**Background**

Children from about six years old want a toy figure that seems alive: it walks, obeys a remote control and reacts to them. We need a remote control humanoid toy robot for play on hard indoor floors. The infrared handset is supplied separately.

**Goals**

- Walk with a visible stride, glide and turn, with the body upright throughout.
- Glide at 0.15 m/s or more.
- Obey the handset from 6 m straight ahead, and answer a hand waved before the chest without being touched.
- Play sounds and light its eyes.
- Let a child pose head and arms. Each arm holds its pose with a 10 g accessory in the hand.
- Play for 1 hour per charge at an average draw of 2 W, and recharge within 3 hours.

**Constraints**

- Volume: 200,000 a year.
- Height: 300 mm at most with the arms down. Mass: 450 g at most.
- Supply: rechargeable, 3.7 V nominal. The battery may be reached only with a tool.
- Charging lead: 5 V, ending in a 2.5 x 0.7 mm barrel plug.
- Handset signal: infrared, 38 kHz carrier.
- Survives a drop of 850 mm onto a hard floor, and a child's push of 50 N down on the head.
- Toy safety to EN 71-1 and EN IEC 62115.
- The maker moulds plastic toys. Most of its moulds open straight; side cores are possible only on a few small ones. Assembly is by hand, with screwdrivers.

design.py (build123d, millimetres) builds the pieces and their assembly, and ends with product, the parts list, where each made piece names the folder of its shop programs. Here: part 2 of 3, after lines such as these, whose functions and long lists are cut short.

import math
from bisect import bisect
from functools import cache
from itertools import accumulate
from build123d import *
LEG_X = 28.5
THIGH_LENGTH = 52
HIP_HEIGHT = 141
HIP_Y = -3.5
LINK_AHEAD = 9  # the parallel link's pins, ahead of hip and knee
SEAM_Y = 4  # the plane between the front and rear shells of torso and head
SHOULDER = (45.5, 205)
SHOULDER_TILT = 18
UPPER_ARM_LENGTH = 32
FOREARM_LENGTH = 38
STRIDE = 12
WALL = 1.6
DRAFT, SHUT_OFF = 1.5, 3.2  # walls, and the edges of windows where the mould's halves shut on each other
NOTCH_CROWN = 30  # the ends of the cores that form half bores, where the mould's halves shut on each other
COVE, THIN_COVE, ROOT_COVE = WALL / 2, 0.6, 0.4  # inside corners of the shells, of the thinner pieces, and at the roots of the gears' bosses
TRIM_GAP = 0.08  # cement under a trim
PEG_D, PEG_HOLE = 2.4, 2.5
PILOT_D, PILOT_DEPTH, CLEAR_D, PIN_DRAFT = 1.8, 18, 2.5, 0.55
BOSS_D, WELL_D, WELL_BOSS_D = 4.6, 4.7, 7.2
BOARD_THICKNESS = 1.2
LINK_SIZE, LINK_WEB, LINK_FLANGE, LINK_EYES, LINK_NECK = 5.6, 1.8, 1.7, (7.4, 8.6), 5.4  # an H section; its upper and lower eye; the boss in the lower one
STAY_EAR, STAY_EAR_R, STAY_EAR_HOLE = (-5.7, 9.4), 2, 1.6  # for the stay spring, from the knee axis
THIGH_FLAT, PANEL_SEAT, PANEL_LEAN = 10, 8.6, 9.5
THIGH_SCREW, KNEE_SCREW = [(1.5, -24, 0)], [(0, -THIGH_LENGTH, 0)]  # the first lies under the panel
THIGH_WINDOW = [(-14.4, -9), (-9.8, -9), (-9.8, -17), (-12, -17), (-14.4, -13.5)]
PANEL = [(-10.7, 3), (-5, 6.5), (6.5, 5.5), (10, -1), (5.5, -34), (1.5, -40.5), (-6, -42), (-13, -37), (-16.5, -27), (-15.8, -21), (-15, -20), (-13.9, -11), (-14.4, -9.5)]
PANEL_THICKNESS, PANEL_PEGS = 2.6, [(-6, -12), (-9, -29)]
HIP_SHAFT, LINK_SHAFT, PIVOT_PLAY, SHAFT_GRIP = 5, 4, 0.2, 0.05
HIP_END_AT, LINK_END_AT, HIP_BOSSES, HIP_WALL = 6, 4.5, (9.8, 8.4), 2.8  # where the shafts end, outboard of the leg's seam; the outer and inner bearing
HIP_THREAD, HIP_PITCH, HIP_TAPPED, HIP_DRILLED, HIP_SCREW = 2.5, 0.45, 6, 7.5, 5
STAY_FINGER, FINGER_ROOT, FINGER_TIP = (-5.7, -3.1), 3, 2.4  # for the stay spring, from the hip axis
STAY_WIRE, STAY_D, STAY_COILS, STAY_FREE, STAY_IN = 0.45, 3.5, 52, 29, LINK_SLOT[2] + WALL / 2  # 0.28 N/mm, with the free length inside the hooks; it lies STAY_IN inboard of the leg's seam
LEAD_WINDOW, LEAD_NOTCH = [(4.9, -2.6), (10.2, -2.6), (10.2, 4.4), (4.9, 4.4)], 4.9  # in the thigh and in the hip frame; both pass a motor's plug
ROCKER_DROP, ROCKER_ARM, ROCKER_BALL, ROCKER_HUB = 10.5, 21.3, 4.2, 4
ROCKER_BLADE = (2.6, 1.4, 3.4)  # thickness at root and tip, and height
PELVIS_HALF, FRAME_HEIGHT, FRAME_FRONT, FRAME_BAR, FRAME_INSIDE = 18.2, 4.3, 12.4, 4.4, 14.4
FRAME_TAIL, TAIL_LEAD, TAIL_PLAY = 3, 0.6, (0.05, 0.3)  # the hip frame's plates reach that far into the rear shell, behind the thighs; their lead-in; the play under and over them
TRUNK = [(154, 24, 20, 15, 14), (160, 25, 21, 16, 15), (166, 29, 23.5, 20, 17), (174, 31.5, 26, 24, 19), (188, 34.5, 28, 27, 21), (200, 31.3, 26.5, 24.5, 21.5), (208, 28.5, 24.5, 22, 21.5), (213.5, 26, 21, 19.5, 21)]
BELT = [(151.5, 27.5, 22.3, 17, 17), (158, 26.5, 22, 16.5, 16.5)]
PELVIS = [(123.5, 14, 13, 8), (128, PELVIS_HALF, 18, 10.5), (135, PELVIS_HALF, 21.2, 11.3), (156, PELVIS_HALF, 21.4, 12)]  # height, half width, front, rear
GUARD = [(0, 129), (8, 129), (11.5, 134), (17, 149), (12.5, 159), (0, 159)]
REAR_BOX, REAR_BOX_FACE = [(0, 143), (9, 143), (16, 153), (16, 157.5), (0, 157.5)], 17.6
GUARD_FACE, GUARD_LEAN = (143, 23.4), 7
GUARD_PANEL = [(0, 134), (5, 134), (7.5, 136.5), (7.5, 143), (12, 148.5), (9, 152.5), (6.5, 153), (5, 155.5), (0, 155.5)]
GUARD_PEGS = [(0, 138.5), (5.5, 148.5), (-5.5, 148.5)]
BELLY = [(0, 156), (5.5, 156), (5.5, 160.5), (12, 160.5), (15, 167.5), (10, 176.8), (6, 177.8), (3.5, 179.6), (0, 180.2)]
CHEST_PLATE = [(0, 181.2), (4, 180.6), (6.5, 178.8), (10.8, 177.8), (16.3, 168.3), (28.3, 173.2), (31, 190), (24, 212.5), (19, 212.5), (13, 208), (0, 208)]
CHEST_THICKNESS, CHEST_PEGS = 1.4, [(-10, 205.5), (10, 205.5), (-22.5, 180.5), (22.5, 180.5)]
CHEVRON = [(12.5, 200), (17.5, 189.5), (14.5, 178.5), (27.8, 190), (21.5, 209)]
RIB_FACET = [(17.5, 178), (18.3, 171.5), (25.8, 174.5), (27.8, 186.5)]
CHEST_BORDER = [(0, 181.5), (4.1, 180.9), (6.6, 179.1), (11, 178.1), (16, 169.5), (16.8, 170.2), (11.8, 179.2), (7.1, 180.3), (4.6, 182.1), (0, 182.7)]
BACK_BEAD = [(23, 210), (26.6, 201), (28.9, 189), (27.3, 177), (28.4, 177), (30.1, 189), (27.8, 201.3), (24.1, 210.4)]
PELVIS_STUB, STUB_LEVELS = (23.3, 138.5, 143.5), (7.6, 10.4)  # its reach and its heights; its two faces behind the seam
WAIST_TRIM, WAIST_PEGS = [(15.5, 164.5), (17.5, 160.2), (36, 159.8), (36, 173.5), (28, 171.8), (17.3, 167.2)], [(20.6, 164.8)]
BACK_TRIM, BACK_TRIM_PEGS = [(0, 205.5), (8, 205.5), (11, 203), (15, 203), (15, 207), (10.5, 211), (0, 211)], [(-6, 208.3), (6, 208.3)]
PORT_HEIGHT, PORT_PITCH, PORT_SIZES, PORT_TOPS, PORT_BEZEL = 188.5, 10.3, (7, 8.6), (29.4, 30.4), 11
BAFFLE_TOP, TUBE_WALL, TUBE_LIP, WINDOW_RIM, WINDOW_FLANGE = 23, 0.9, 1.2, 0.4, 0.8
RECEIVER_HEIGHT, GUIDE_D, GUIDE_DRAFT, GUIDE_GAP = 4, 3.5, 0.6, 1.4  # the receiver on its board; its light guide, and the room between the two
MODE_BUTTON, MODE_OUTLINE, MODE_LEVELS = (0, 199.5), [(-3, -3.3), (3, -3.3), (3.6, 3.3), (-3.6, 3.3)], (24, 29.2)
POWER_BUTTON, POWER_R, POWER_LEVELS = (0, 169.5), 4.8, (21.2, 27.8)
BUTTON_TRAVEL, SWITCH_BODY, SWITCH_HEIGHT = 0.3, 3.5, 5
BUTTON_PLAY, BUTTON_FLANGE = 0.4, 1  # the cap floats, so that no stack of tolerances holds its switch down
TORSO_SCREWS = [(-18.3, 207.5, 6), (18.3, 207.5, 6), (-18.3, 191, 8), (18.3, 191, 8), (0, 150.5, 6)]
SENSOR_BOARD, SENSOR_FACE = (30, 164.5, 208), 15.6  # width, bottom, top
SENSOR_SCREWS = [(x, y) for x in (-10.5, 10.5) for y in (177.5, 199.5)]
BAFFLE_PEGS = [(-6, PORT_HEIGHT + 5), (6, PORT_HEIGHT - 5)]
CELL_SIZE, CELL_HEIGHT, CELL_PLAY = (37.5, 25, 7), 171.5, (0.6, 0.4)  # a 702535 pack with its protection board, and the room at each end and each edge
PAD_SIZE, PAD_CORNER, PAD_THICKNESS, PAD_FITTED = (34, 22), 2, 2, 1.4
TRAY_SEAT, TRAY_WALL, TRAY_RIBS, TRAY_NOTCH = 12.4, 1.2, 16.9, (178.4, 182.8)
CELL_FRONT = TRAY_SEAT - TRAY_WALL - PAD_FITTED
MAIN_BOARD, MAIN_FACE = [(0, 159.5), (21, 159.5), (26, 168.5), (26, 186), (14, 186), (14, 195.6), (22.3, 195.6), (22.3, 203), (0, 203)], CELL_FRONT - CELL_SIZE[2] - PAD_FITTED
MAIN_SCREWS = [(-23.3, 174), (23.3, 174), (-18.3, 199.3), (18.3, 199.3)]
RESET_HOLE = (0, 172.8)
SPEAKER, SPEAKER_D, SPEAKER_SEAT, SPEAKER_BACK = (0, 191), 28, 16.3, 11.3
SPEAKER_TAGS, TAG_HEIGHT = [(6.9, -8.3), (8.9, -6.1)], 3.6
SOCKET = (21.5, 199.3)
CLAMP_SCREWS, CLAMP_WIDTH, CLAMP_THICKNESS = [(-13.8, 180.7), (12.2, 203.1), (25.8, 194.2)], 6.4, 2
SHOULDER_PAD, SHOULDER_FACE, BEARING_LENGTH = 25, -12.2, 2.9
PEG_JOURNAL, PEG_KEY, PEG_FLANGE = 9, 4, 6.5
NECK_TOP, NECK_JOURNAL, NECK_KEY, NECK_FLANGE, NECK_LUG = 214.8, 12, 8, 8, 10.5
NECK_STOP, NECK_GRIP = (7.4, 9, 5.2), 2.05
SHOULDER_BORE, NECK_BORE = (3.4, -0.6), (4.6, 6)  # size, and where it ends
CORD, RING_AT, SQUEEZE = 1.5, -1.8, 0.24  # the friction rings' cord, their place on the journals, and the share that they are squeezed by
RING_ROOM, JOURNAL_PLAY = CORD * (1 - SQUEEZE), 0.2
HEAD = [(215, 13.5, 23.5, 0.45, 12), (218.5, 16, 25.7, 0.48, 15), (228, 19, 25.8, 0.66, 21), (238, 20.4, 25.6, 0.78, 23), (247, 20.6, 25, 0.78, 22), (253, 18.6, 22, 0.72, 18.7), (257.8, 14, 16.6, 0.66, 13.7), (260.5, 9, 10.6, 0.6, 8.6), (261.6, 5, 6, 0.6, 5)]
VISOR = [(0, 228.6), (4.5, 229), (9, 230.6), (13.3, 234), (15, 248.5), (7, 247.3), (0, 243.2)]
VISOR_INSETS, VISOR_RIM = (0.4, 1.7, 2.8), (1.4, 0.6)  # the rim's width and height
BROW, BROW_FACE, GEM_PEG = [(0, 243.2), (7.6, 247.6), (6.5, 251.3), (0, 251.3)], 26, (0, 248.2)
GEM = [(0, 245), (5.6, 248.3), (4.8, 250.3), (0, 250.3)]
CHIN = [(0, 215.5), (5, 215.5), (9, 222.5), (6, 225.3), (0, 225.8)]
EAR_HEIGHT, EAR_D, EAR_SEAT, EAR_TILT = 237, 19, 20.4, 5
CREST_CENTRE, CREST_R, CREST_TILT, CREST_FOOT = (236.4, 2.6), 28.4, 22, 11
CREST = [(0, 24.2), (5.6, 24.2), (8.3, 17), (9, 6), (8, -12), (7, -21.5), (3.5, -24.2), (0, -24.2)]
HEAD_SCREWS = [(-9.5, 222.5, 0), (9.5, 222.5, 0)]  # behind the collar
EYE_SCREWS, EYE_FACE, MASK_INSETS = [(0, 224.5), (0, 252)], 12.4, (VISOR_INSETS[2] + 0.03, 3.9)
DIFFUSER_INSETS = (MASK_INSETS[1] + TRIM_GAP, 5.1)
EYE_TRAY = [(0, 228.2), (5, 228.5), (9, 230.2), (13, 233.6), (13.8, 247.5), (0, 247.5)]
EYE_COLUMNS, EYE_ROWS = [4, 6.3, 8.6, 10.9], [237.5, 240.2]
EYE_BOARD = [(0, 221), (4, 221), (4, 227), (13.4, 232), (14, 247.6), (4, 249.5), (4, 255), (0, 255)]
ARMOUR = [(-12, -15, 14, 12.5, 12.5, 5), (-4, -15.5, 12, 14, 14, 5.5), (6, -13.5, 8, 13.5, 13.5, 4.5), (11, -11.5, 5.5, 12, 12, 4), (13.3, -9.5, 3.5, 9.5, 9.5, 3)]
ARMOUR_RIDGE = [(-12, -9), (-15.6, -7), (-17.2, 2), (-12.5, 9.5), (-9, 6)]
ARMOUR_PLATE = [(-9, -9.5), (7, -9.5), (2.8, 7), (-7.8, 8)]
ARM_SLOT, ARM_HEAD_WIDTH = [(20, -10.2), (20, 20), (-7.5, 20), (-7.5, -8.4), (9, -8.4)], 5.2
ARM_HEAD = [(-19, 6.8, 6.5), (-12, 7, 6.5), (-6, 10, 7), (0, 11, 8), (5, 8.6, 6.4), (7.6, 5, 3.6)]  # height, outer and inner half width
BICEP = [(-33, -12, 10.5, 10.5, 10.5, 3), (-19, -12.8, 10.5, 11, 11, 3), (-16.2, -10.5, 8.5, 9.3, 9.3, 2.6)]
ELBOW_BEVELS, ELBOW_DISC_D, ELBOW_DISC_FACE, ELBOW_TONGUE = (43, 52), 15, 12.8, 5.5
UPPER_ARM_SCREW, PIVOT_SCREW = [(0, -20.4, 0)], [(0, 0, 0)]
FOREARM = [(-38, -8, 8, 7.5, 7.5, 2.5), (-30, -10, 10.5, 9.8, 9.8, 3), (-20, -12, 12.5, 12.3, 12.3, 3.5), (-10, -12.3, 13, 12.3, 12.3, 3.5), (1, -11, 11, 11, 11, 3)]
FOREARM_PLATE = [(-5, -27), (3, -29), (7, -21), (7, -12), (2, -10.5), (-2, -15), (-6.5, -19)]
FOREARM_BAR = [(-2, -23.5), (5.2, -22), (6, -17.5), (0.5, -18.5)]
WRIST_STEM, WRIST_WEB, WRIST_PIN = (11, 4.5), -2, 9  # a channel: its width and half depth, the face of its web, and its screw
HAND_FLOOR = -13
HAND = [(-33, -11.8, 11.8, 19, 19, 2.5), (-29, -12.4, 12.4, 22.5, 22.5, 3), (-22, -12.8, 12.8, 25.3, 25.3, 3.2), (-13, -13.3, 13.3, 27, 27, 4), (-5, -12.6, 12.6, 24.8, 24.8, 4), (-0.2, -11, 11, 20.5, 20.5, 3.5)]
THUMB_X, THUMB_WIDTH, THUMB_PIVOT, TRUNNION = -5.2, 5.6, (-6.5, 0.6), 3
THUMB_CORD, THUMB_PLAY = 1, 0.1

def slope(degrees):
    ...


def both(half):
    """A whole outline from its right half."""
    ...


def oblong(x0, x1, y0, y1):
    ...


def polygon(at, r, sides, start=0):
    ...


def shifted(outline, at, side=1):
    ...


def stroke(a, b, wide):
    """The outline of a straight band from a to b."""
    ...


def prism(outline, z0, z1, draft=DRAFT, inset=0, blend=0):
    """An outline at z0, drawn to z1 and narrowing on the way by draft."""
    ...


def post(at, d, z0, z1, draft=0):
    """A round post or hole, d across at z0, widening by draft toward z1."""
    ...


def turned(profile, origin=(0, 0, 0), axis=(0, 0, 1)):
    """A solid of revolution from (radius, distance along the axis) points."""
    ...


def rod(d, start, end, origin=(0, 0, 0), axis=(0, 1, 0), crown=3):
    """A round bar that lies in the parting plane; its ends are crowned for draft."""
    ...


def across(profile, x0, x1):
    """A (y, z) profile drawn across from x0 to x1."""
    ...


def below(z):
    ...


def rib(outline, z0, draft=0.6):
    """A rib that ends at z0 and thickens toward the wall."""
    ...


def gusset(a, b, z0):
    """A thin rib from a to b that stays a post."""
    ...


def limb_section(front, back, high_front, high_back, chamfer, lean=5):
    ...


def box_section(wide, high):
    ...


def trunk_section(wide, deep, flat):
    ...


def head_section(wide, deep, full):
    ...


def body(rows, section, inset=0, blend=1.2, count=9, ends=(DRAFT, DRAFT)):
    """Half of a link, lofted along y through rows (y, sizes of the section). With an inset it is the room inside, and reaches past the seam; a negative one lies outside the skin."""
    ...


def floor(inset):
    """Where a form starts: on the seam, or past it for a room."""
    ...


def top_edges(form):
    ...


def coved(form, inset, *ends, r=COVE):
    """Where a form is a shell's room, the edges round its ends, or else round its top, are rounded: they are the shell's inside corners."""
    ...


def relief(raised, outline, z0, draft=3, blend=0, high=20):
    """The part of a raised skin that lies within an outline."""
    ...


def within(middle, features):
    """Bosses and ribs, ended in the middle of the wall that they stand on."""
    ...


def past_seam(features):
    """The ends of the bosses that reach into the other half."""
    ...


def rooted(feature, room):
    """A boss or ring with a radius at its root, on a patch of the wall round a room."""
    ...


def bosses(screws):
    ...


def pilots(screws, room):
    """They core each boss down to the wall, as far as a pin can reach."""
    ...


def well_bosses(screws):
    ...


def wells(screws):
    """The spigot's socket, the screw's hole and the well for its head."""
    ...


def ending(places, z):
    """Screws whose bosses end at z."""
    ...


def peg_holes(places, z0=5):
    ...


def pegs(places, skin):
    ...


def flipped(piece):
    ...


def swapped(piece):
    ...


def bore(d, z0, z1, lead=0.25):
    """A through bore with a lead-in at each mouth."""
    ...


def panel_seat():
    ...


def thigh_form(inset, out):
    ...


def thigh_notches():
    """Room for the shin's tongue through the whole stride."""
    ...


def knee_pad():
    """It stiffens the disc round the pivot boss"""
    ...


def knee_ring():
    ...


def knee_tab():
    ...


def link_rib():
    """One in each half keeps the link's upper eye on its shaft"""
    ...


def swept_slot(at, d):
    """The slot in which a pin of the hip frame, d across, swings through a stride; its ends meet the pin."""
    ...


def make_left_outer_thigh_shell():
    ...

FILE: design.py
def rocker_slot():
    return oblong(-ROCKER_BALL / 2 - 0.08, ROCKER_BALL / 2 + 0.08, -ROCKER_DROP - 2.8, -ROCKER_DROP + 2.6)


@cache
def make_right_inner_thigh_shell():
    r, mouth, (x, y, _) = (HIP_SHAFT + PIVOT_PLAY) / 2, THIGH_FLAT - WALL / 2, THIGH_SCREW[0]
    with BuildPart() as shell:
        add([thigh_form(0, -1), knee_tab()])
        add([thigh_form(WALL, -1), knee_ring(), *thigh_notches()], mode=Mode.SUBTRACT)
        hip = [prism(oblong(-16, 1, -7, 7), THIGH_FLAT - HIP_WALL, 12, -2), post((0, 0), HIP_BOSSES[1], 0.1, 20, 0.7), prism(rocker_slot(), 6.4, 12, -1, -1.2)]
        add(within(thigh_form(WALL / 2, -1), bosses(THIGH_SCREW) + well_bosses(KNEE_SCREW) + hip + [knee_pad(), link_rib(), gusset((x, y - 7), (x, y + 7), 1.5)]))
        add(pilots(THIGH_SCREW, thigh_form(WALL, -1)) + wells(KNEE_SCREW), mode=Mode.SUBTRACT)
        add(turned([(0, 0), (r + 0.09, 0), (r, mouth), (r, mouth + 0.3), (r + 0.5, THIGH_FLAT), (0, THIGH_FLAT)]), mode=Mode.SUBTRACT)
        add([prism(rocker_slot(), mouth, 6.3, -0.6), prism(rocker_slot(), mouth, THIGH_FLAT + 0.2, -40)], mode=Mode.SUBTRACT)
        add([prism(window, THIGH_FLAT - WALL - 0.1, THIGH_FLAT + 1, 0, blend=0.8) for window in (LEAD_WINDOW, THIGH_WINDOW)], mode=Mode.SUBTRACT)
        with BuildSketch(Plane.XY.offset(THIGH_FLAT - HIP_WALL)):
            # The link's shaft and the spring's finger pass here; the ends of the shaft's slot are the hip's stops
            swept_slot((-LINK_AHEAD, 0), LINK_SHAFT)
            swept_slot(STAY_FINGER, FINGER_ROOT + PIVOT_PLAY)
        extrude(amount=4, mode=Mode.SUBTRACT)
    return shell.part


def make_right_outer_thigh_shell():
    return flipped(make_left_outer_thigh_shell())


def make_left_inner_thigh_shell():
    return flipped(make_right_inner_thigh_shell())


@cache
def make_left_thigh_panel():
    with BuildPart() as panel:
        with Locations(panel_seat()):
            add(prism(PANEL, 0, 1, PANEL_LEAN + 3, blend=2.5))
            add(prism(PANEL[:9], 1, PANEL_THICKNESS, 50, 1.3, 3))
            for k in range(3):
                add(prism(stroke((-8, -26 - 4.5 * k), (1 - 0.7 * k, -20.5 - 4.5 * k), 1.8), PANEL_THICKNESS + 0.1, PANEL_THICKNESS - 0.7, 25, blend=0.7), mode=Mode.SUBTRACT)
        seat = lambda at: PANEL_SEAT - at[1] * slope(PANEL_LEAN)
        add([post(p, PEG_D, seat(p) - 2.2, seat(p) + 0.6) for p in PANEL_PEGS])
        add(post((0, 0), 4, 5, 15), mode=Mode.SUBTRACT)
    return panel.part


def make_right_thigh_panel():
    return flipped(make_left_thigh_panel())


def make_leg_link():
    """With the thigh it makes a parallelogram that keeps the sole level and the torso upright"""
    half, groove = LINK_SIZE / 2, LINK_SIZE / 2 - LINK_FLANGE
    with BuildPart() as link:
        add(drafted(oblong(-half, half, -THIGH_LENGTH, 0), half - 0.05))
        add([prism(oblong(-groove, groove, 1.5 + LINK_EYES[1] / 2 - THIGH_LENGTH, -1.5 - LINK_EYES[0] / 2), way * LINK_WEB / 2, way * half, -DRAFT, blend=0.8) for way in (1, -1)], mode=Mode.SUBTRACT)
        for y, eye, d in zip((0, -THIGH_LENGTH), LINK_EYES, (LINK_SHAFT, LINK_NECK + 0.1)):
            add([post((0, y), eye, 0, z, -DRAFT) for z in (half, -half)])
            add(bore(d + PIVOT_PLAY, -half, half, 0.4).moved(Pos(0, y)), mode=Mode.SUBTRACT)
    return link.part


def stay_ends(stride):
    """The ends of a stay spring in the lower leg's plane, from the hip axis: on the frame's finger, and on the tongue's ear."""
    top, foot = Vector(STAY_FINGER), Vector(0, -THIGH_LENGTH).rotate(Axis.Z, stride) + Vector(STAY_EAR)
    way = (foot - top).normalized()
    return top + way * FINGER_TIP / 2, foot - way * STAY_EAR_R


def stay_length():
    top, foot = stay_ends(STRIDE)
    return round((foot - top).length, 2)


def make_stay_spring():
    """It pulls hip frame and shin together between thigh and link with 4.3 N, so that all four pivots stay seated, and draws the leg back to the middle of its stride."""
    with BuildPart() as spring:
        with BuildSketch():
            Circle(STAY_D / 2)
            Circle(STAY_D / 2 - STAY_WIRE, mode=Mode.SUBTRACT)
        extrude(amount=stay_length())
    return spring.part


def steel_shaft(d, half):
    with BuildPart() as shaft:
        Cylinder(d / 2, 2 * half)
        chamfer(shaft.edges().filter_by(GeomType.CIRCLE), 0.4)
    return shaft.part


def make_hip_shaft():
    """Both legs swing on it; its ends are tapped for the hip screws
    Like the link shaft it is knurled under one plate of the hip frame, and drawn plain there"""
    half = LEG_X + HIP_END_AT
    with BuildPart() as shaft:
        add(steel_shaft(HIP_SHAFT, half))
        for way in (1, -1):
            r, core = HIP_THREAD / 2, (HIP_THREAD - HIP_PITCH) / 2
            add(turned([(0, half), (r, half), (r, half - HIP_TAPPED), (core, half - HIP_TAPPED), (core, half - HIP_DRILLED), (0, half - HIP_DRILLED - core * slope(31))], axis=(0, 0, way)), mode=Mode.SUBTRACT)
    return shaft.part


def make_link_shaft():
    """It carries both links, and stops both thighs"""
    return steel_shaft(LINK_SHAFT, LEG_X + LINK_END_AT)


def drafted(outline, high, low=None, inset=0):
    """A block that narrows both ways from the parting plane."""
    return [prism(outline, 0, high, DRAFT, inset), prism(outline, 0, -(low or high), DRAFT, inset)]


def frame_edge(y):
    """Half the height of the hip frame's plates: they are wedges, highest at the torso's seam."""
    rear = SEAM_Y - HIP_Y
    return FRAME_HEIGHT + (rear + FRAME_FRONT - abs(y - rear)) * slope(SHUT_OFF)


def make_hip_frame():
    """Two plates that hold both shafts, each with a finger for a stay spring, a notch for the motor leads and a tail that rests in the rear shell; a trough joins them, and carries the rocker's post"""
    hub, rear, hook, inside = -ROCKER_DROP + ROCKER_HUB / 2 + 0.15, SEAM_Y - HIP_Y, LEG_X - STAY_IN, FRAME_BAR - WALL
    tail = rear + FRAME_TAIL
    edge = [(y, frame_edge(y)) for y in (-FRAME_FRONT - 1, rear, tail - TAIL_LEAD)] + [(tail + TAIL_LEAD, frame_edge(tail) - 2 * TAIL_LEAD)]
    wedge = across(edge + [(y, -z) for y, z in edge[::-1]], -20, 20)
    root, tip, (y, z) = FINGER_ROOT / 2, FINGER_TIP / 2, STAY_FINGER
    finger = [(0, 17), (root, 17), (root, PELVIS_HALF + 0.3), (tip, hook - 1.3), (tip - 0.3, hook - 0.4), (tip - 0.3, hook + 0.4), (tip, hook + 0.8), (tip, hook + 1.4), (0, hook + 1.6)]
    with BuildPart() as frame:
        add(prism(oblong(-16, 16, -FRAME_BAR, FRAME_BAR), 0, -FRAME_BAR))
        add(prism(oblong(-FRAME_INSIDE - 1, FRAME_INSIDE + 1, -inside, inside), -inside, 1, -DRAFT), mode=Mode.SUBTRACT)
        for side in (1, -1):
            add([block & wedge for block in drafted(oblong(side * FRAME_INSIDE, side * PELVIS_HALF, -FRAME_FRONT, tail), FRAME_HEIGHT + 1.5)])
            add(drafted(oblong(side * (FRAME_INSIDE - 0.2), side * 16.1, -8, 6), FRAME_HEIGHT + 2))
            add([turned(finger, (0, y, z), (side, 0, 0)), prism(oblong(side * 17, side * PELVIS_HALF, y - root - 0.3, y + root + 0.3), 0, z, 0)])
            add(prism(oblong(side * 13, side * 19, LEAD_NOTCH, tail + 1), 0, 8, -DRAFT), mode=Mode.SUBTRACT)
            for d, at in ((HIP_SHAFT, 0), (LINK_SHAFT, -LINK_AHEAD)):
                r = (d - SHAFT_GRIP) / 2
                add(turned([(0, 13), (r, 13), (r, PELVIS_HALF - 0.4), (r + 0.4, PELVIS_HALF), (0, PELVIS_HALF)], (0, at, 0), (side, 0, 0)), mode=Mode.SUBTRACT)
        add([post((0, 0), 6.2, hub, 0.5 - FRAME_BAR, 1), post((0, 0), BOSS_D, hub - ROCKER_HUB - 0.3, hub, 0.5)])
        add(post((0, 0), PILOT_D, hub - ROCKER_HUB - 0.3, -FRAME_BAR, -PIN_DRAFT), mode=Mode.SUBTRACT)
    return frame.part


def make_hip_rocker():
    """Its balls ride in the thighs, so that one leg goes forward as the other goes back.
    Its arms are springy blades: if both legs are forced the same way, they bend 2 mm and the hips' stops take the load"""
    half, (root, tip, high) = ROCKER_HUB / 2, ROCKER_BLADE
    with BuildPart() as rocker:
        add([post((0, 0), 8.6, 0, z, -2) for z in (half, -half)])
        for side in (1, -1):
            add(drafted(shifted([(3, -root / 2), (ROCKER_ARM, -tip / 2), (ROCKER_ARM, tip / 2), (3, root / 2)], (0, 0), side), high / 2))
            with Locations((side * ROCKER_ARM, 0, 0)):
                Sphere(ROCKER_BALL / 2, rotation=(0, 0, 90 + 90 * side))
        add(bore(BOSS_D + 0.25, -half, half, 0.3), mode=Mode.SUBTRACT)
    return rocker.part


# Torso

@cache
def trunk(inset, front):
    return body([(y, wide, deep if front else back, flat) for y, wide, deep, flat, back in TRUNK], trunk_section, inset, blend=4, count=12)


def shoulder_axis(side):
    """The shoulder's centre and outward axis in the torso."""
    tilt = math.radians(SHOULDER_TILT)
    return (side * SHOULDER[0], SHOULDER[1], 0), (side * math.cos(tilt), math.sin(tilt), 0)


def guard_seat():
    return Pos(0, *GUARD_FACE) * Rot(GUARD_LEAN, 0, 0) * Pos(0, -GUARD_FACE[0])


@cache
def torso_form(inset, front):
    bearing = inset * BEARING_LENGTH / WALL
    with BuildPart() as form:
        add(coved(trunk(inset, front), inset, -1))
        add(coved(body([(y, wide, deep if front else back, flat) for y, wide, deep, flat, back in BELT], trunk_section, inset, blend=3, count=2), inset, 0, -1))
        add(body([(y + 4 * (y == PELVIS[-1][0]), wide, deep if front else back) for y, wide, deep, back in PELVIS], box_section, inset, count=10))
        if front:
            add(prism(both(GUARD), 12, 28, 8, inset, 1.5) & prism(oblong(-30, 30, 110, 180), -inset, -20, 0).moved(guard_seat()))
        else:
            add(coved(prism(both(REAR_BOX), 6, REAR_BOX_FACE - inset, 5, inset, 1), inset, r=THIN_COVE))
        for side in (1, -1):
            r, face = SHOULDER_PAD / 2 - inset, SHOULDER_FACE - bearing
            pad = turned([(0, -21), (r + 0.4, -21), (r, face - 0.4), (0, face)], *shoulder_axis(side))
            if inset == WALL:
                pad = pad.fillet(COVE, pad.edges().filter_by(GeomType.CIRCLE).sort_by(SortBy.RADIUS)[:1])
            add(pad - below(floor(inset)))
        if front and not inset:
            add(rod(NECK_JOURNAL + 6, TRUNK[-1][0] - 1, NECK_TOP - 0.3, crown=2) - below(0))
    return form.part


def torso_notches(front):
    """Half bearings for neck and shoulders; in front, the tapered slots into which the rear shell wedges the hip frame, and the rocker's slots; behind, the notches that bear the frame's tails."""
    notches = [rod(PEG_JOURNAL + JOURNAL_PLAY, SHOULDER_FACE - BEARING_LENGTH - 0.8, SHOULDER_FACE + 0.6, *shoulder_axis(side), NOTCH_CROWN) for side in (1, -1)]
    notches.append(rod(NECK_JOURNAL + JOURNAL_PLAY, TRUNK[-1][0] - WALL - 0.5, NECK_TOP + 0.3, crown=NOTCH_CROWN))
    for side in (1, -1) if front else ():
        for level, half, end in ((HIP_HEIGHT, FRAME_HEIGHT + 0.02, FRAME_FRONT + 0.05), (HIP_HEIGHT - ROCKER_DROP, 2, 4.5)):
            notches.append(prism(oblong(side * 14.2, side * 19, level - half, level + half), SEAM_Y - HIP_Y + end, -1, -SHUT_OFF))
    for side in () if front else (1, -1):
        seat = HIP_HEIGHT - frame_edge(SEAM_Y - HIP_Y + FRAME_TAIL)
        notches.append(prism(oblong(side * 14.2, side * 19, seat - TAIL_PLAY[0], HIP_HEIGHT + TAIL_PLAY[1]), FRAME_TAIL, -1, -SHUT_OFF))
    return notches


def ports():
    return [((k * PORT_PITCH, PORT_HEIGHT), PORT_SIZES[k == 0], PORT_TOPS[k == 0]) for k in (-1, 0, 1)]


def button_outlines():
    return [(shifted(MODE_OUTLINE, MODE_BUTTON), *MODE_LEVELS), (polygon(POWER_BUTTON, POWER_R, 6), *POWER_LEVELS)]


@cache
def make_torso_front_shell():
    low, high = CELL_HEIGHT - CELL_SIZE[1] / 2, CELL_HEIGHT + CELL_SIZE[1] / 2
    screws = TORSO_SCREWS + ending(SENSOR_SCREWS, SENSOR_FACE) + ending(MAIN_SCREWS, MAIN_FACE)
    inside = bosses(screws) + [prism(outline, seat, 32, -3, -1.6) for outline, seat, _ in button_outlines()]
    for side in (1, -1):
        # The cell tray's seat
        inside.append(gusset((side * TRAY_RIBS, low - 1), (side * TRAY_RIBS, high + 1), TRAY_SEAT))
        # The neck's stop
        inside.append(rib(oblong(side * NECK_STOP[0], side * NECK_STOP[1], TRUNK[-1][0] - WALL - 2.6, TRUNK[-1][0]), NECK_STOP[2]))
    with BuildPart() as shell:
        add(torso_form(0, True))
        add(relief(trunk(-1.5, True), both(BELLY), 16))
        add(relief(trunk(-2.3, True), polygon(POWER_BUTTON, POWER_R + 3.4, 6), 18, 5, 1))
        add(torso_form(WALL, True) - inside, mode=Mode.SUBTRACT)
        add(past_seam(inside))
        add(torso_notches(True) + pilots(screws, torso_form(WALL, True)), mode=Mode.SUBTRACT)
        add([post(at, d + 0.4, BAFFLE_TOP, 32) for at, d, _ in ports()], mode=Mode.SUBTRACT)
        add([prism(outline, seat, 32, -0.6, -0.2) for outline, seat, _ in button_outlines()], mode=Mode.SUBTRACT)
        add(peg_holes(CHEST_PEGS + GUARD_PEGS + WAIST_PEGS + shifted(WAIST_PEGS, (0, 0), -1), 12), mode=Mode.SUBTRACT)
    return shell.part


def rear_screws():
    return TORSO_SCREWS + [(*RESET_HOLE, -2.8)]


def collar_room(over=0):
    """The hollow of the collar, in which the head turns."""
    room = turned([(0, NECK_TOP - 0.6 - over), (20.3 + over, NECK_TOP - 0.1 - over), (19.3 + over, 224), (0, 224 + 19.3 * slope(NOTCH_CROWN))], axis=(0, 1, 0))
    return room.fillet(COVE, room.edges().filter_by(GeomType.CIRCLE).sort_by(Axis.Y)[:1])


def speaker_slots():
    return [stroke((side * 0.9, SPEAKER[1] - 6 + 5 * k), (side * (7.5 - 1.5 * k), SPEAKER[1] + 0.6 + 3.5 * k), 1.5) for side in (1, -1) for k in range(2)]


def stub_land(x0, x1, inset=0):
    """The room between a stub and the seam; its sides lean, as the mould's halves shut on them."""
    (_, low, high), near = PELVIS_STUB, STUB_LEVELS[0]
    lean = near * slope(SHUT_OFF)
    return across([(low + inset - lean, 0), (high - inset + lean, 0), (high - inset, near), (low + inset, near)], x0, x1)


def pelvis_stub(side):
    """It lies behind a thigh; a flat land leads from it to the seam, so that it leaves the mould"""
    (reach, low, high), (near, far) = PELVIS_STUB, STUB_LEVELS
    return [prism(oblong(side * 15.5, side * reach, low, high), near, far, 6, blend=0.8), prism(oblong(side * 17.2, side * (PELVIS_HALF + 0.1), low - 1, high + 1), near, 0, 0.6) & stub_land(-reach, reach)]


@cache
def make_torso_rear_shell():
    top, clamp = TRUNK[-1][0], ending(CLAMP_SCREWS, SPEAKER_BACK)
    r = SPEAKER_D / 2
    ring = turned([(r + 0.15, SPEAKER_SEAT - 2.8), (r + 1.3, SPEAKER_SEAT - 2.8), (r + 1.5, 30), (r - 1.5, 30), (r - 1.2, SPEAKER_SEAT), (r + 0.1, SPEAKER_SEAT)], (*SPEAKER, 0))
    webs = [rib(oblong(x - 2.7, x + 2.7, y + 1, top), 0.3) for x, y, _ in TORSO_SCREWS[:2]] + [rib(stroke(SOCKET, CLAMP_SCREWS[2], 4), SPEAKER_BACK + 1.6)]
    wall, (*upper, left, right, pelvis, reset) = trunk(WALL - 0.04, False), well_bosses(rear_screws())
    roots = [rooted(feature, wall) for feature in (ring, left, right, reset)] + [rooted(pelvis, below(REAR_BOX_FACE - WALL + 0.04))]
    inside = upper + roots + bosses(clamp) + webs + [post(SOCKET, 8, SPEAKER_BACK + 1.5, 30, 1)]
    with BuildPart() as shell:
        add(torso_form(0, False))
        add(turned([(0, top - 1), (22.6, top - 2.2), (22.4, top), (21, 222), (0, 222.8)], axis=(0, 1, 0)) - below(0) - collar_room())
        add(relief(trunk(-0.8, False), polygon(SPEAKER, 12, 8, 22.5), 16))
        add(prism(polygon(SPEAKER, 10.4, 8, 22.5), 21.2, 24, -10), mode=Mode.SUBTRACT)
        for side in (1, -1):
            add(relief(trunk(-0.8, False), shifted([(12, 165), (15, 161.5), (23, 162), (27.5, 171.5), (19, 171)], (0, 0), side), 8))
            add([relief(trunk(-0.6, False), shifted(BACK_BEAD, (0, 0), side), 9, 0.8, high=14), *pelvis_stub(side)])
        add(prism(both([(0, 125), (6, 125), (6, 137), (4.5, 139), (0, 139)]), 6, 12.2, 5))
        add(torso_form(WALL, False) - inside, mode=Mode.SUBTRACT)
        add(past_seam(inside))
        add(torso_notches(False) + wells(TORSO_SCREWS) + pilots(clamp, torso_form(WALL, False)) + peg_holes(BACK_TRIM_PEGS, 12), mode=Mode.SUBTRACT)
        add([post(RESET_HOLE, 2.4, 1, 5), post(RESET_HOLE, WELL_D - 0.4, 4.4, 30, 0.7)], mode=Mode.SUBTRACT)
        add([post(SOCKET, 5.75, SPEAKER_BACK + 1, SPEAKER_BACK + 5.5, -0.6), post(SOCKET, 4.2, SPEAKER_BACK + 5.5, 26, 1)], mode=Mode.SUBTRACT)
        add([prism(slot, 17, 24, -1) for slot in speaker_slots()], mode=Mode.SUBTRACT)
    return flipped(shell.part)


def trim(outline, z0, thick, front=True, draft=3):
    """A plate that lies on the trunk."""
    return relief(trunk(-thick, front), outline, z0, draft, high=28 - z0) - trunk(-TRIM_GAP, front)


@cache
def make_chest_plate():
    raised = trunk(-CHEST_THICKNESS - 0.7, True)
    with BuildPart() as plate:
        add(relief(trunk(-CHEST_THICKNESS, True), both(CHEST_PLATE), 13, 1.5))
        add([relief(raised, shifted(outline, (0, 0), side), 16, 1.5) for side in (1, -1) for outline in (CHEVRON, RIB_FACET)])
        add([raised & prism(shifted(MODE_OUTLINE, MODE_BUTTON), 24, 32, 3, -1.9, 1), raised & post((0, PORT_HEIGHT), PORT_BEZEL + 0.4, 24, 32, -3), relief(raised, both(CHEST_BORDER), 21, 1, high=11)])
        add(trunk(-TRIM_GAP, True), mode=Mode.SUBTRACT)
        add(pegs(CHEST_PEGS, trunk(-TRIM_GAP, True)))
        add([post(at, d + 0.3, 24, 32, 1) for at, d, _ in ports()] + [prism(shifted(MODE_OUTLINE, MODE_BUTTON), 24, 32, -1, -0.25)], mode=Mode.SUBTRACT)
    return plate.part


@cache
def make_left_waist_trim():
    with BuildPart() as plate:
        add(trim(WAIST_TRIM, 0.3, 1.3, draft=1))
        add(pegs(WAIST_PEGS, trunk(-TRIM_GAP, True)))
    return plate.part


def make_right_waist_trim():
    return swapped(make_left_waist_trim())


def make_back_trim():
    with BuildPart() as plate:
        add(trim(both(BACK_TRIM), 17, 2.4, False, 4))
        add(pegs(BACK_TRIM_PEGS, trunk(-TRIM_GAP, False)))
    return flipped(plate.part)


def make_pelvis_panel():
    seat = lambda at: GUARD_FACE[1] + (at[1] - GUARD_FACE[0]) * slope(GUARD_LEAN)
    with BuildPart() as plate:
        with Locations(guard_seat()):
            add(prism(both(GUARD_PANEL), 0, 1.2, GUARD_LEAN + 8))
            add(prism(both([(0, 143.6), (7.2, 143.6), (11.2, 148.5), (8.6, 151.9), (5.6, 151.9), (4, 149.8), (0, 149.8)]), 1.2, 1.9, 30))
            add(prism(both([(0, 150.6), (3.6, 150.6), (5.4, 153), (4.6, 154.9), (0, 154.9)]), 1.2, 1.9, 30))
        add([post(p, PEG_D, seat(p) - 2, seat(p) + 0.5) for p in GUARD_PEGS])
    return plate.part

def button(outline, at, seat, top):
    """A cap with a flange behind the shell, and a stem down to its switch."""
    with BuildPart() as cap:
        face = seat - BUTTON_PLAY
        add(prism(outline, face, top, 1))
        add(prism(outline, face - BUTTON_FLANGE, face, 2, -1))
        add(prism(outline, face - BUTTON_FLANGE, top - 1.3, 1.5, 1), mode=Mode.SUBTRACT)
        add(post(at, 1.9, SENSOR_FACE + SWITCH_HEIGHT, top - 1, 0.6))
    return cap.part


def make_mode_button():
    outline, seat, top = button_outlines()[0]
    return button(outline, MODE_BUTTON, seat, top)


def make_power_button():
    outline, seat, top = button_outlines()[1]
    return button(outline, POWER_BUTTON, seat, top)


def window(d):
    """An infrared-passing lens for a tube d across. Its flange, on z = 0, lies behind the tube's lip, and has a flat for the gate; its dome stays below the rim."""
    flange = d / 2 - TUBE_WALL - 0.05
    r, high = flange - WINDOW_RIM, TUBE_LIP - 0.15
    with BuildPart() as cap:
        with BuildSketch(Plane.XZ):
            with BuildLine():
                Polyline((r - 0.02, high - 0.6), (r, 0), (flange - 0.02, 0), (flange, -WINDOW_FLANGE), (0, -WINDOW_FLANGE), (0, high))
                TangentArc((0, high), (r - 0.02, high - 0.6), tangent=(1, 0))
            make_face()
        revolve(axis=Axis.Z)
        with Locations((r + 0.03, 0, 0)):
            Box(1, d, 1, align=(Align.MIN, Align.CENTER, Align.MAX), mode=Mode.SUBTRACT)
    return cap.part


def make_emitter_window():
    return window(PORT_SIZES[0])


def make_receiver_window():
    """A polished light guide on its back leads down the tube to the receiver, so that the remote is seen from aside and from above too"""
    seat, end = PORT_TOPS[1] - TUBE_LIP, SENSOR_FACE + RECEIVER_HEIGHT + GUIDE_GAP
    with BuildPart() as cap:
        add(window(PORT_SIZES[1]))
        add(post((0, 0), GUIDE_D, -WINDOW_FLANGE, end - seat, -GUIDE_DRAFT))
    return cap.part


def make_light_baffle():
    """Its tubes pass through shell and chest plate, so that black walls part the emitters from the receiver all the way out.
    Behind them it has three closed cells on the sensor board"""
    with BuildPart() as baffle:
        add(prism(oblong(-14.4, 14.4, PORT_HEIGHT - 5, PORT_HEIGHT + 5), SENSOR_FACE, BAFFLE_TOP, 1, blend=2))
        for at in BAFFLE_PEGS:
            add([post(at, 3.2, SENSOR_FACE, BAFFLE_TOP - 3, -1), post(at, 1.8, SENSOR_FACE, SENSOR_FACE - BOARD_THICKNESS)])
        for (x, y), d, top in ports():
            sides, r, lip = (x * 0.54, x * 1.29) if x else (-4.3, 4.3), d / 2, top - TUBE_LIP
            inside = r - TUBE_WALL
            add(turned([(0, BAFFLE_TOP), (r + 0.08, BAFFLE_TOP), (r, top - 0.4), (r - 0.4, top), (0, top)], (x, y, 0)))
            add(prism(oblong(*sides, y - 3.7, y + 3.7), SENSOR_FACE, BAFFLE_TOP - 1.2, 1, blend=1), mode=Mode.SUBTRACT)
            add(turned([(0, BAFFLE_TOP - 2), (inside + 0.08, BAFFLE_TOP - 2), (inside, lip), (inside - WINDOW_RIM, lip), (inside - WINDOW_RIM, top), (0, top)], (x, y, 0)), mode=Mode.SUBTRACT)
    return baffle.part


def circuit_board(outline, holes, small=()):
    with BuildPart() as board:
        with BuildSketch() as sketch:
            Polygon(*outline, align=None)
            fillet(sketch.vertices(), 1)
            with Locations(*holes):
                Circle(1.2, mode=Mode.SUBTRACT)
            for at in small:
                with Locations(at):
                    Circle(1, mode=Mode.SUBTRACT)
        extrude(amount=BOARD_THICKNESS, dir=(0, 0, 1))
    return board.part


def sensor_board_outline():
    wide, low, high = SENSOR_BOARD
    return oblong(-wide / 2, wide / 2, low, high)


def make_sensor_board():
    """Two emitters, the receiver and both switches"""
    return circuit_board(sensor_board_outline(), SENSOR_SCREWS, BAFFLE_PEGS)


def make_main_board():
    """Controller, sound memory, motor driver, amplifier and charger"""
    return circuit_board(both(MAIN_BOARD), MAIN_SCREWS)


def make_tact_switch():
    with BuildPart() as switch:
        Box(6, 6, SWITCH_BODY, align=(Align.CENTER, Align.CENTER, Align.MIN))
        add([post((0, 0), 3.6, 2.4, SWITCH_BODY), post((0, 0), 4.6, 2 - BUTTON_TRAVEL, 2.6)], mode=Mode.SUBTRACT)
    return switch.part


def make_switch_plunger():
    with BuildPart() as plunger:
        add([post((0, 0), 3.5, 2, SWITCH_HEIGHT), post((0, 0), 4.4, 2, 2.6)])
    return plunger.part


def make_cell():
    """A 702535 pouch, and the protection board that is folded onto its end."""
    with BuildPart() as cell:
        Box(*CELL_SIZE, align=(Align.CENTER, Align.CENTER, Align.MAX))
        fillet(cell.edges().filter_by(Axis.X), 1.5)
    return cell.part


def cell_bay():
    x, y = [size / 2 + play for size, play in zip(CELL_SIZE, CELL_PLAY)]
    return oblong(-x, x, CELL_HEIGHT - y, CELL_HEIGHT + y)


def tray_notch():
    """The cell's leads leave here."""
    end = cell_bay()[1][0]
    return prism(oblong(end - 1, end + TRAY_WALL + 1, *TRAY_NOTCH), CELL_FRONT - 2, MAIN_FACE - 0.5, -SHUT_OFF)


def make_cell_tray():
    """A flat-walled bay for the cell. It lies on two ribs, its forks straddle two bosses, and the main board is its lid"""
    rim, bed, (x, y) = MAIN_FACE + 0.05, TRAY_SEAT - TRAY_WALL, MAIN_SCREWS[1]
    wall, gap = cell_bay()[1][0] + TRAY_WALL / 2, BOSS_D / 2 + 0.25
    with BuildPart() as tray:
        add([prism(cell_bay(), TRAY_SEAT - 0.9, z, draft, -TRAY_WALL, 1.6) for z, draft in ((rim, -0.7), (TRAY_SEAT, 45))])
        for side in (1, -1):
            add([prism(oblong(side * wall, side * (x + 1), y + way * gap, y + way * (gap + TRAY_WALL)), rim, TRAY_SEAT - 3, 0.7) for way in (1, -1)])
        roots = [edge for edge in tray.edges() if abs(abs(edge.center().X) - wall - TRAY_WALL / 2) < 0.15 and abs(edge.center().Y - y) < gap + TRAY_WALL and abs(edge.tangent_at().Z) > 0.9]
        fillet(roots, THIN_COVE)
        bay = prism(cell_bay(), bed, rim, -0.7, blend=1)
        add(bay.fillet(THIN_COVE, top_edges(bay)), mode=Mode.SUBTRACT)
        add(tray_notch(), mode=Mode.SUBTRACT)
    return tray.part


def make_cell_pad():
    """Foam on each face of the cell, drawn as it is cut; tray and main board squeeze it to PAD_FITTED"""
    with BuildPart() as pad:
        with BuildSketch():
            RectangleRounded(*PAD_SIZE, PAD_CORNER)
        extrude(amount=PAD_THICKNESS)
    return pad.part


def make_speaker():
    """Its rim on z = 0, the magnet behind it."""
    r, deep = SPEAKER_D / 2, SPEAKER_SEAT - SPEAKER_BACK
    with BuildPart() as speaker:
        add(turned([(0, 0.5), (4, 0.6), (5, 1.4), (r - 1.5, 0.4), (r - 1.5, 0), (r, 0), (r, 2.2), (7.5, 3), (7.5, deep), (0, deep)]))
        add([post(tag, 2, 2, TAG_HEIGHT) for tag in SPEAKER_TAGS])
    return speaker.part


def make_speaker_clamp():
    """It presses on the magnet, and backs the charging socket between two screws"""
    z0, z1 = -SPEAKER_BACK, CLAMP_THICKNESS - SPEAKER_BACK
    with BuildPart() as clamp:
        with BuildSketch(Plane.XY.offset(z0)):
            way = [*CLAMP_SCREWS[:2], SOCKET, CLAMP_SCREWS[2]]
            for a, b, wide in zip(way, way[1:], (CLAMP_WIDTH, 4.6, CLAMP_WIDTH)):
                SlotCenterPoint((Vector(a) + Vector(b)) / 2, a, wide)
            with Locations(SOCKET):
                Circle(4.5)
            with Locations(SPEAKER):
                Circle(7)
            with Locations(*CLAMP_SCREWS):
                Circle(CLEAR_D / 2, mode=Mode.SUBTRACT)
            with Locations(SOCKET):
                Circle(1.9, mode=Mode.SUBTRACT)
        extrude(amount=z1 - z0)
    return clamp.part


def make_charging_socket():
    """For a 2.5 x 0.7 barrel plug; its back on z = 0, two lugs behind it."""
    with BuildPart() as socket:
        add(turned([(0, 0), (2.75, 0), (2.75, 5.5), (2, 5.5), (2, 8), (1.35, 8), (1.35, 1), (0.35, 1), (0.35, 7), (0, 7.2)]))
        with Locations((0, -1, -1.5), (0, 1, -1.5)):
            Box(1.4, 0.3, 3)
    return socket.part


def spool(journal, key, flange, hole, grip, lug=0):
    """A peg along y, its bearing from 0 to -BEARING_LENGTH: a groove for the friction ring, a flange behind it (the neck's has a stop lug), and two flats that key it in a wall ahead"""
    r, core, back = journal / 2, (journal + JOURNAL_PLAY) / 2 - RING_ROOM, -BEARING_LENGTH - 0.25
    profile = [(0, back - 2.1), (flange, back - 1.9), (flange, back - 0.1), (r, back), (r, RING_AT - 1), (core, RING_AT - 0.95), (core, RING_AT + 0.95), (r, RING_AT + 1), (r, grip + 1.3), (0, grip + 1.5)]
    with BuildPart() as peg:
        add(turned(profile, axis=(0, 1, 0)))
        if lug:
            add(turned([(0, back - 2.05), (lug, back - 1.8), (lug, back - 0.25), (0, back - 0.05)], axis=(0, 1, 0)) & below(0))
        for side in (1, -1):
            add([prism(oblong(side * key / 2, side * 9, 0.15, grip), 0, z, -1) for z in (9, -9)], mode=Mode.SUBTRACT)
        add(spool_bore(hole), mode=Mode.SUBTRACT)
    return peg.part


def spool_bore(hole):
    """The bore that a side core leaves: (its size, where it ends)."""
    d, end = hole
    return turned([(0, -30), (d / 2 + (end + 30) * slope(0.7), -30), (d / 2, end), (0, end)], axis=(0, 1, 0))


def make_shoulder_peg():
    return spool(PEG_JOURNAL, PEG_KEY, PEG_FLANGE, SHOULDER_BORE, 1.95)


def make_neck():
    return spool(NECK_JOURNAL, NECK_KEY, NECK_FLANGE, NECK_BORE, NECK_GRIP, NECK_LUG)


def make_neck_grommet():
    """It grips the eye lead, so that turning the head doesn't pull on its solder joints"""
    r = NECK_BORE[0] / 2 + 0.2
    with BuildPart() as grommet:
        add(turned([(0.95, -4), (r - 0.4, -4), (r, -3.4), (r, 0), (3.2, 0), (3.2, 1), (0.95, 1)], axis=(0, 1, 0)))
    return grommet.part


def o_ring(inside, cord=CORD):
    with BuildPart() as ring:
        Torus((inside + cord) / 2, cord / 2)
    return ring.part


def make_shoulder_ring():
    return o_ring(6.5)


def make_neck_ring():
    return o_ring(9.5)


def make_pivot_ring():
    return o_ring(5)


def make_thumb_ring():
    return o_ring(TRUNNION, THUMB_CORD)


# Head

@cache
def skull(inset, front):
    return body([(y, wide, deep if front else back, full if front else 0.7) for y, wide, deep, full, back in HEAD], head_section, inset, blend=0, count=14)


def ear_axis(side):
    tilt = math.radians(EAR_TILT)
    return (side * EAR_SEAT, EAR_HEIGHT, 0), (side * math.cos(tilt), -math.sin(tilt), 0)


@cache
def head_form(inset, front):
    with BuildPart() as form:
        add(skull(inset, front))
        if not inset:
            add([turned([(0, -4), (EAR_D / 2 - 1.3, -4), (EAR_D / 2 - 1.4, 0), (0, 0.3)], *ear_axis(side)) - below(0) for side in (1, -1)])
    return form.part


def head_notches():
    """The neck's key, and half holes for the pegs of ears and crest."""
    low = HEAD[0][0]
    notches = [prism(oblong(-NECK_KEY / 2, NECK_KEY / 2, low - 0.5, low + WALL + 1), NECK_JOURNAL / 2 + 0.2, -1, -SHUT_OFF)]
    return notches + [rod(4.1, -3, 1, *ear_axis(side), NOTCH_CROWN) for side in (1, -1)] + [rod(4.1, HEAD[-1][0] - 2.5, HEAD[-1][0] + 0.5, crown=NOTCH_CROWN)]


def visor_opening():
    return prism(both(VISOR), 10, 30, -0.6, 0.1)


@cache
def make_face_shell():
    screws = HEAD_SCREWS + ending(EYE_SCREWS, EYE_FACE + 1.2)
    with BuildPart() as shell:
        add(head_form(0, True))
        add(relief(skull(-0.8, True), both(CHIN), 14, 3))
        add(skull(-VISOR_RIM[1], True) & prism(both(VISOR), 12, 30, 1, -VISOR_RIM[0], 1))
        add([relief(skull(-0.5, True), shifted([(10, 217.5), (13, 217.5), (16.5, 228), (14.5, 229.5), (10.5, 223.5)], (0, 0), side), 4, 1) for side in (1, -1)])
        add(head_form(WALL, True), mode=Mode.SUBTRACT)
        add(visor_opening(), mode=Mode.SUBTRACT)
        add(prism(both(BROW), 21, BROW_FACE, 4) - skull(WALL - 0.3, True))
        add(within(head_form(WALL / 2, True), bosses(screws)))
        add(head_notches() + pilots(screws, head_form(WALL, True)) + [post(GEM_PEG, 1.9, BROW_FACE - 1.4, 30)], mode=Mode.SUBTRACT)
    return shell.part


def head_vents():
    return [oblong(side * 7.8, side * (13 - 1.5 * k), 232 + 4.5 * k, 233.6 + 4.5 * k) for side in (1, -1) for k in range(2)]


@cache
def make_head_rear_shell():
    with BuildPart() as shell:
        add(head_form(0, False))
        add(head_form(WALL, False), mode=Mode.SUBTRACT)
        add(within(head_form(WALL / 2, False), well_bosses(HEAD_SCREWS)))
        add(head_notches() + wells(HEAD_SCREWS) + [prism(vent, 10, 30, -0.6, 0.1, 0.6) - skull(0.7, False) for vent in head_vents()], mode=Mode.SUBTRACT)
    return flipped(shell.part)


def make_visor():
    outside, middle, inside = [skull(inset, True) for inset in VISOR_INSETS]
    with BuildPart() as visor:
        add(outside & prism(both(VISOR), 10, 30, 0.6, 0.05))
        add(prism(both(BROW), 10, 30, -0.6, 0), mode=Mode.SUBTRACT)
        add(middle & prism(both(VISOR[:3] + [(VISOR[2][0], VISOR[5][1]), (0, VISOR[5][1])]), 10, 30, 0.6, -1.3))
        add(inside, mode=Mode.SUBTRACT)
    return visor.part


def make_eye_mask():
    """Sixteen holes make the eyes' dots; its dome holds the visor in"""
    tray = both(EYE_TRAY)
    with BuildPart() as mask:
        add(prism(tray, EYE_FACE, 26, 1.5, blend=1.5) & skull(MASK_INSETS[0], True))
        add(prism(oblong(-3.3, 3.3, EYE_SCREWS[0][1] - 3, EYE_SCREWS[1][1] + 2.8), EYE_FACE, EYE_FACE + 1.2, 3, blend=2))
        room = (prism(tray, EYE_FACE, 26, 1.5, 1.1, 1) & skull(MASK_INSETS[1], True)).solid()
        add(room.fillet(THIN_COVE, top_edges(room)), mode=Mode.SUBTRACT)
        add([post((side * x, y), 1.3, EYE_FACE, 26) for side in (1, -1) for x in EYE_COLUMNS for y in EYE_ROWS], mode=Mode.SUBTRACT)
        add([post(p, CLEAR_D, EYE_FACE, 17) for p in EYE_SCREWS], mode=Mode.SUBTRACT)
    return mask.part


def make_eye_diffuser():
    """A frosted strip behind the mask's holes, so that the dots glow from every side"""
    wide, (low, high) = EYE_COLUMNS[-1] + 0.75, EYE_ROWS
    with BuildPart() as strip:
        add(prism(oblong(-wide, wide, low - 1.5, high + 1.5), 14, 26, 0.6) & skull(DIFFUSER_INSETS[0], True))
        add(skull(DIFFUSER_INSETS[1], True), mode=Mode.SUBTRACT)
    return strip.part


def make_eye_board():
    """Four red lamps behind the mask"""
    return circuit_board(both(EYE_BOARD), EYE_SCREWS)


def make_brow_gem():
    with BuildPart() as gem:
        add(prism(both(GEM), BROW_FACE, BROW_FACE + 1.1, 15))
        add(post(GEM_PEG, 1.8, BROW_FACE - 1.2, BROW_FACE))
    return gem.part


def make_ear():
    """Its seat on z = 0; the skirt covers the pad on the head."""
    r = EAR_D / 2
    with BuildPart() as ear:
        with BuildSketch(Plane.XZ):
            with BuildLine():
                Polyline((r - 0.3, 1), (r, -0.6), (r - 1.2, -0.6), (r - 1.25, 0.03), (2, 0.27), (1.95, -2.2), (1, -2.2), (0.9, 1.6), (0, 1.6), (0, 3.5), (2.2, 3.4), (2.6, 2.7), (4.6, 2.5), (5, 3), (5.8, 2.9))
                RadiusArc((5.8, 2.9), (r - 0.3, 1), 9)
            make_face()
        revolve(axis=Axis.Z)
        for angle in (-40, 0, 40, 140, 180, 220):
            add(prism(oblong(6.5, 8.3, -1, 1), 1.4, 4, -5).moved(Rot(0, 0, angle)), mode=Mode.SUBTRACT)
    return ear.part


def crest_frame():
    """z the way the crest's mould opens, up and a little back; y forward."""
    return Pos(0, *CREST_CENTRE) * Rot(-90 - CREST_TILT, 0, 0) * Rot(0, 0, 180)


def crest_bed(gap):
    """The head, as the crest sees it."""
    return [half.moved(crest_frame().inverse()) for half in (skull(-gap, True), skull(-gap, False).mirror(Plane.XY))]


@cache
def make_crest():
    top = HEAD[-1][0]
    with BuildPart() as crest:
        Sphere(CREST_R, rotation=(0, 90, 0))
        add(prism(both(CREST), CREST_FOOT, 30, 2, 0.3, 2), mode=Mode.INTERSECT)
        add(crest_bed(TRIM_GAP), mode=Mode.SUBTRACT)
        add(turned([(0, top - 1.5), (1.2, top - 1.5), (2, top), (2, top + 0.6), (0, top + 0.6)], axis=(0, 1, 0)).moved(crest_frame().inverse()))
        add(post((0, 1), 3, 15, 30), mode=Mode.SUBTRACT)
    return crest.part


# Arm

@cache
def armour_form(inset):
    with BuildPart() as form:
        add(body(ARMOUR, limb_section, inset, 1.6, 8, ends=(0.8, DRAFT)))
        if not inset:
            add(prism(ARMOUR_RIDGE, 0, 4.5, 22, blend=1))
    return form.part


def armour_notches():
    """The slot in which the arm lifts, and the key for the shoulder peg."""
    key = oblong(-PEG_KEY / 2 - 0.07, PEG_KEY / 2 + 0.07, ARMOUR[0][0] - 0.5, ARMOUR[0][0] + WALL + 1)
    return [prism(ARM_SLOT, -1, ARM_HEAD_WIDTH + 0.35, SHUT_OFF, -0.12), prism(key, PEG_JOURNAL / 2 + 0.2, -1, -SHUT_OFF)]


def armour_half(fittings, holes):
    wall = ARMOUR[0][0] + WALL
    backing = rib(oblong(-14, 8.5, wall - 0.5, wall + 1.2), 0) - prism(oblong(-4.9, 4.9, wall - 2, wall + 3), -1, 4.9, 1)  # round the peg's head
    with BuildPart() as shell:
        add(armour_form(0))
        add(relief(body(ARMOUR, limb_section, -0.6, 1.6, 8), ARMOUR_PLATE, 11, 8, 1))
        add([armour_form(WALL), *armour_notches()], mode=Mode.SUBTRACT)
        add(within(armour_form(WALL / 2) + post((0, 0), 12, -1, 8), fittings + [backing]))
        add(holes, mode=Mode.SUBTRACT)
    return shell.part


@cache
def make_left_front_armour():
    ring_seat = post((0, 0), 7.6, ARM_HEAD_WIDTH + RING_ROOM, 20, 1)
    return armour_half(bosses(PIVOT_SCREW) + [ring_seat], pilots(PIVOT_SCREW, armour_form(WALL)))


@cache
def make_right_rear_armour():
    thrust = post((0, 0), 9.6, ARM_HEAD_WIDTH + 0.02, 20, 1)
    return armour_half(well_bosses(PIVOT_SCREW) + [thrust], wells(PIVOT_SCREW))


def make_right_front_armour():
    return flipped(make_left_front_armour())


def make_left_rear_armour():
    return flipped(make_right_rear_armour())


def bevelled(angle, way, at, inset):
    """All of a link that lies above (way 1) or below (-1) the elbow: level behind it, bevelled in front so that the arm can bend."""
    outline = [(-30, way * 30 * slope(angle)), (0, 0), (30, 0), (30, way * 60), (-30, way * 60)]
    return prism(shifted(outline, at), -2, 30, DRAFT, inset - 2 * slope(DRAFT))


@cache
def upper_arm_form(inset, out):
    elbow = (0, -UPPER_ARM_LENGTH)
    with BuildPart() as form:
        add(body(BICEP, limb_section, inset, count=7))
        add(bevelled(ELBOW_BEVELS[0], 1, elbow, inset), mode=Mode.INTERSECT)
        add(post(elbow, ELBOW_DISC_D + 0.9 + 2 * inset, ELBOW_TONGUE - 0.3 - inset, 20, DRAFT), mode=Mode.SUBTRACT)
        add(post(elbow, ELBOW_DISC_D - 0.2 - 2 * inset, floor(inset), ELBOW_TONGUE - inset, -DRAFT))
        add(prism(oblong(-4, 6.5, elbow[1] + 1, elbow[1] + 12), floor(inset), ELBOW_TONGUE - 0.1 - inset, DRAFT, inset))
        add(body([(y - 2 * (y == ARM_HEAD[0][0]), ARM_HEAD_WIDTH, outer if out > 0 else inner) for y, outer, inner in ARM_HEAD], box_section, inset, count=9))
    return form.part


def upper_arm_notches():
    """Half bores for the armour's two bosses."""
    return [rod(BOSS_D + 0.45, -ARM_HEAD_WIDTH - 1, 0, axis=(1, 0, 0)), rod(WELL_BOSS_D + 0.4, 0, ARM_HEAD_WIDTH + 1, axis=(1, 0, 0))]


def upper_arm_half(out, fittings, holes, pivot):
    with BuildPart() as shell:
        add(upper_arm_form(0, out))
        add([upper_arm_form(WALL, out), *upper_arm_notches()], mode=Mode.SUBTRACT)
        add(within(upper_arm_form(WALL / 2, out), fittings))
        add(holes + [post((0, -UPPER_ARM_LENGTH), pivot, 2, 8)], mode=Mode.SUBTRACT)
    return shell.part


@cache
def make_left_outer_upper_arm():
    web = rib(oblong(-1.9, 1.9, UPPER_ARM_SCREW[0][1] + 1, BICEP[-1][0] - 0.4), 0.2)
    return upper_arm_half(1, bosses(UPPER_ARM_SCREW) + [web], pilots(UPPER_ARM_SCREW, upper_arm_form(WALL, 1)), BOSS_D + 0.35)


@cache
def make_right_inner_upper_arm():
    return upper_arm_half(-1, well_bosses(UPPER_ARM_SCREW), wells(UPPER_ARM_SCREW), WELL_BOSS_D + 0.35)


def make_right_outer_upper_arm():
    return flipped(make_left_outer_upper_arm())


def make_left_inner_upper_arm():
    return flipped(make_right_inner_upper_arm())


@cache
def forearm_form(inset):
    r, face = ELBOW_DISC_D / 2 - inset, ELBOW_DISC_FACE - inset
    with BuildPart() as form:
        add(body(FOREARM, limb_section, inset, count=8))
        add(bevelled(ELBOW_BEVELS[1], -1, (0, 0), inset), mode=Mode.INTERSECT)
        add(turned([(0, floor(inset)), (r + 0.1, floor(inset)), (r - 0.1, face - 1 + inset / 2), (r - 1.1 + inset / 2, face), (0, face)]))
    return form.part


def forearm_screws():
    return PIVOT_SCREW + [(0, WRIST_PIN - FOREARM_LENGTH, -WRIST_STEM[1])]


def forearm_notches(out):
    """Room for the upper arm's tongue, and the window for the hand's stem."""
    wide, half = WRIST_STEM
    wrist = prism(oblong(-wide / 2 - 0.15, wide / 2 + 0.15, -FOREARM_LENGTH - 0.5, -FOREARM_LENGTH + WALL + 1), half + 0.05, -1, -SHUT_OFF)
    return [post((0, 0), ELBOW_DISC_D + 0.55, ELBOW_TONGUE + (0.3 if out > 0 else 0.02), -1, SHUT_OFF), wrist]


def elbow_ring():
    return turned([(3.2, 0), (3.6, -0.5), (4.4, -0.5), (4.8, 0), (4.8, 1), (3.2, 1)], (0, 0, ELBOW_DISC_FACE))


@cache
def make_left_outer_forearm():
    screws = forearm_screws()
    seats = [post(screws[0], 7.6, ELBOW_TONGUE + RING_ROOM, 20, 1), post(screws[1], 6.4, WRIST_WEB + 0.05, 20, 0.7)]
    with BuildPart() as shell:
        add(forearm_form(0))
        add([relief(body(FOREARM, limb_section, -high, count=8), outline, 7, 5, 1) for high, outline in ((0.6, FOREARM_PLATE), (1.1, FOREARM_BAR))])
        add([forearm_form(WALL), elbow_ring(), *forearm_notches(1)], mode=Mode.SUBTRACT)
        add(within(forearm_form(WALL / 2), bosses(screws) + seats))
        add(pilots(screws, forearm_form(WALL)), mode=Mode.SUBTRACT)
    return shell.part


@cache
def make_right_inner_forearm():
    with BuildPart() as shell:
        add(forearm_form(0))
        add([forearm_form(WALL), elbow_ring(), *forearm_notches(-1)], mode=Mode.SUBTRACT)
        add(within(forearm_form(WALL / 2), well_bosses(forearm_screws())))
        add(wells(forearm_screws()), mode=Mode.SUBTRACT)
    return shell.part


def make_right_outer_forearm():
    return flipped(make_left_outer_forearm())


def make_left_inner_forearm():
    return flipped(make_right_inner_forearm())


@cache
def fist(inset):
    return body(HAND, lambda *row: limb_section(*row, lean=2.5), inset, 1.8, 9).moved(Pos(0, 0, HAND_FLOOR))
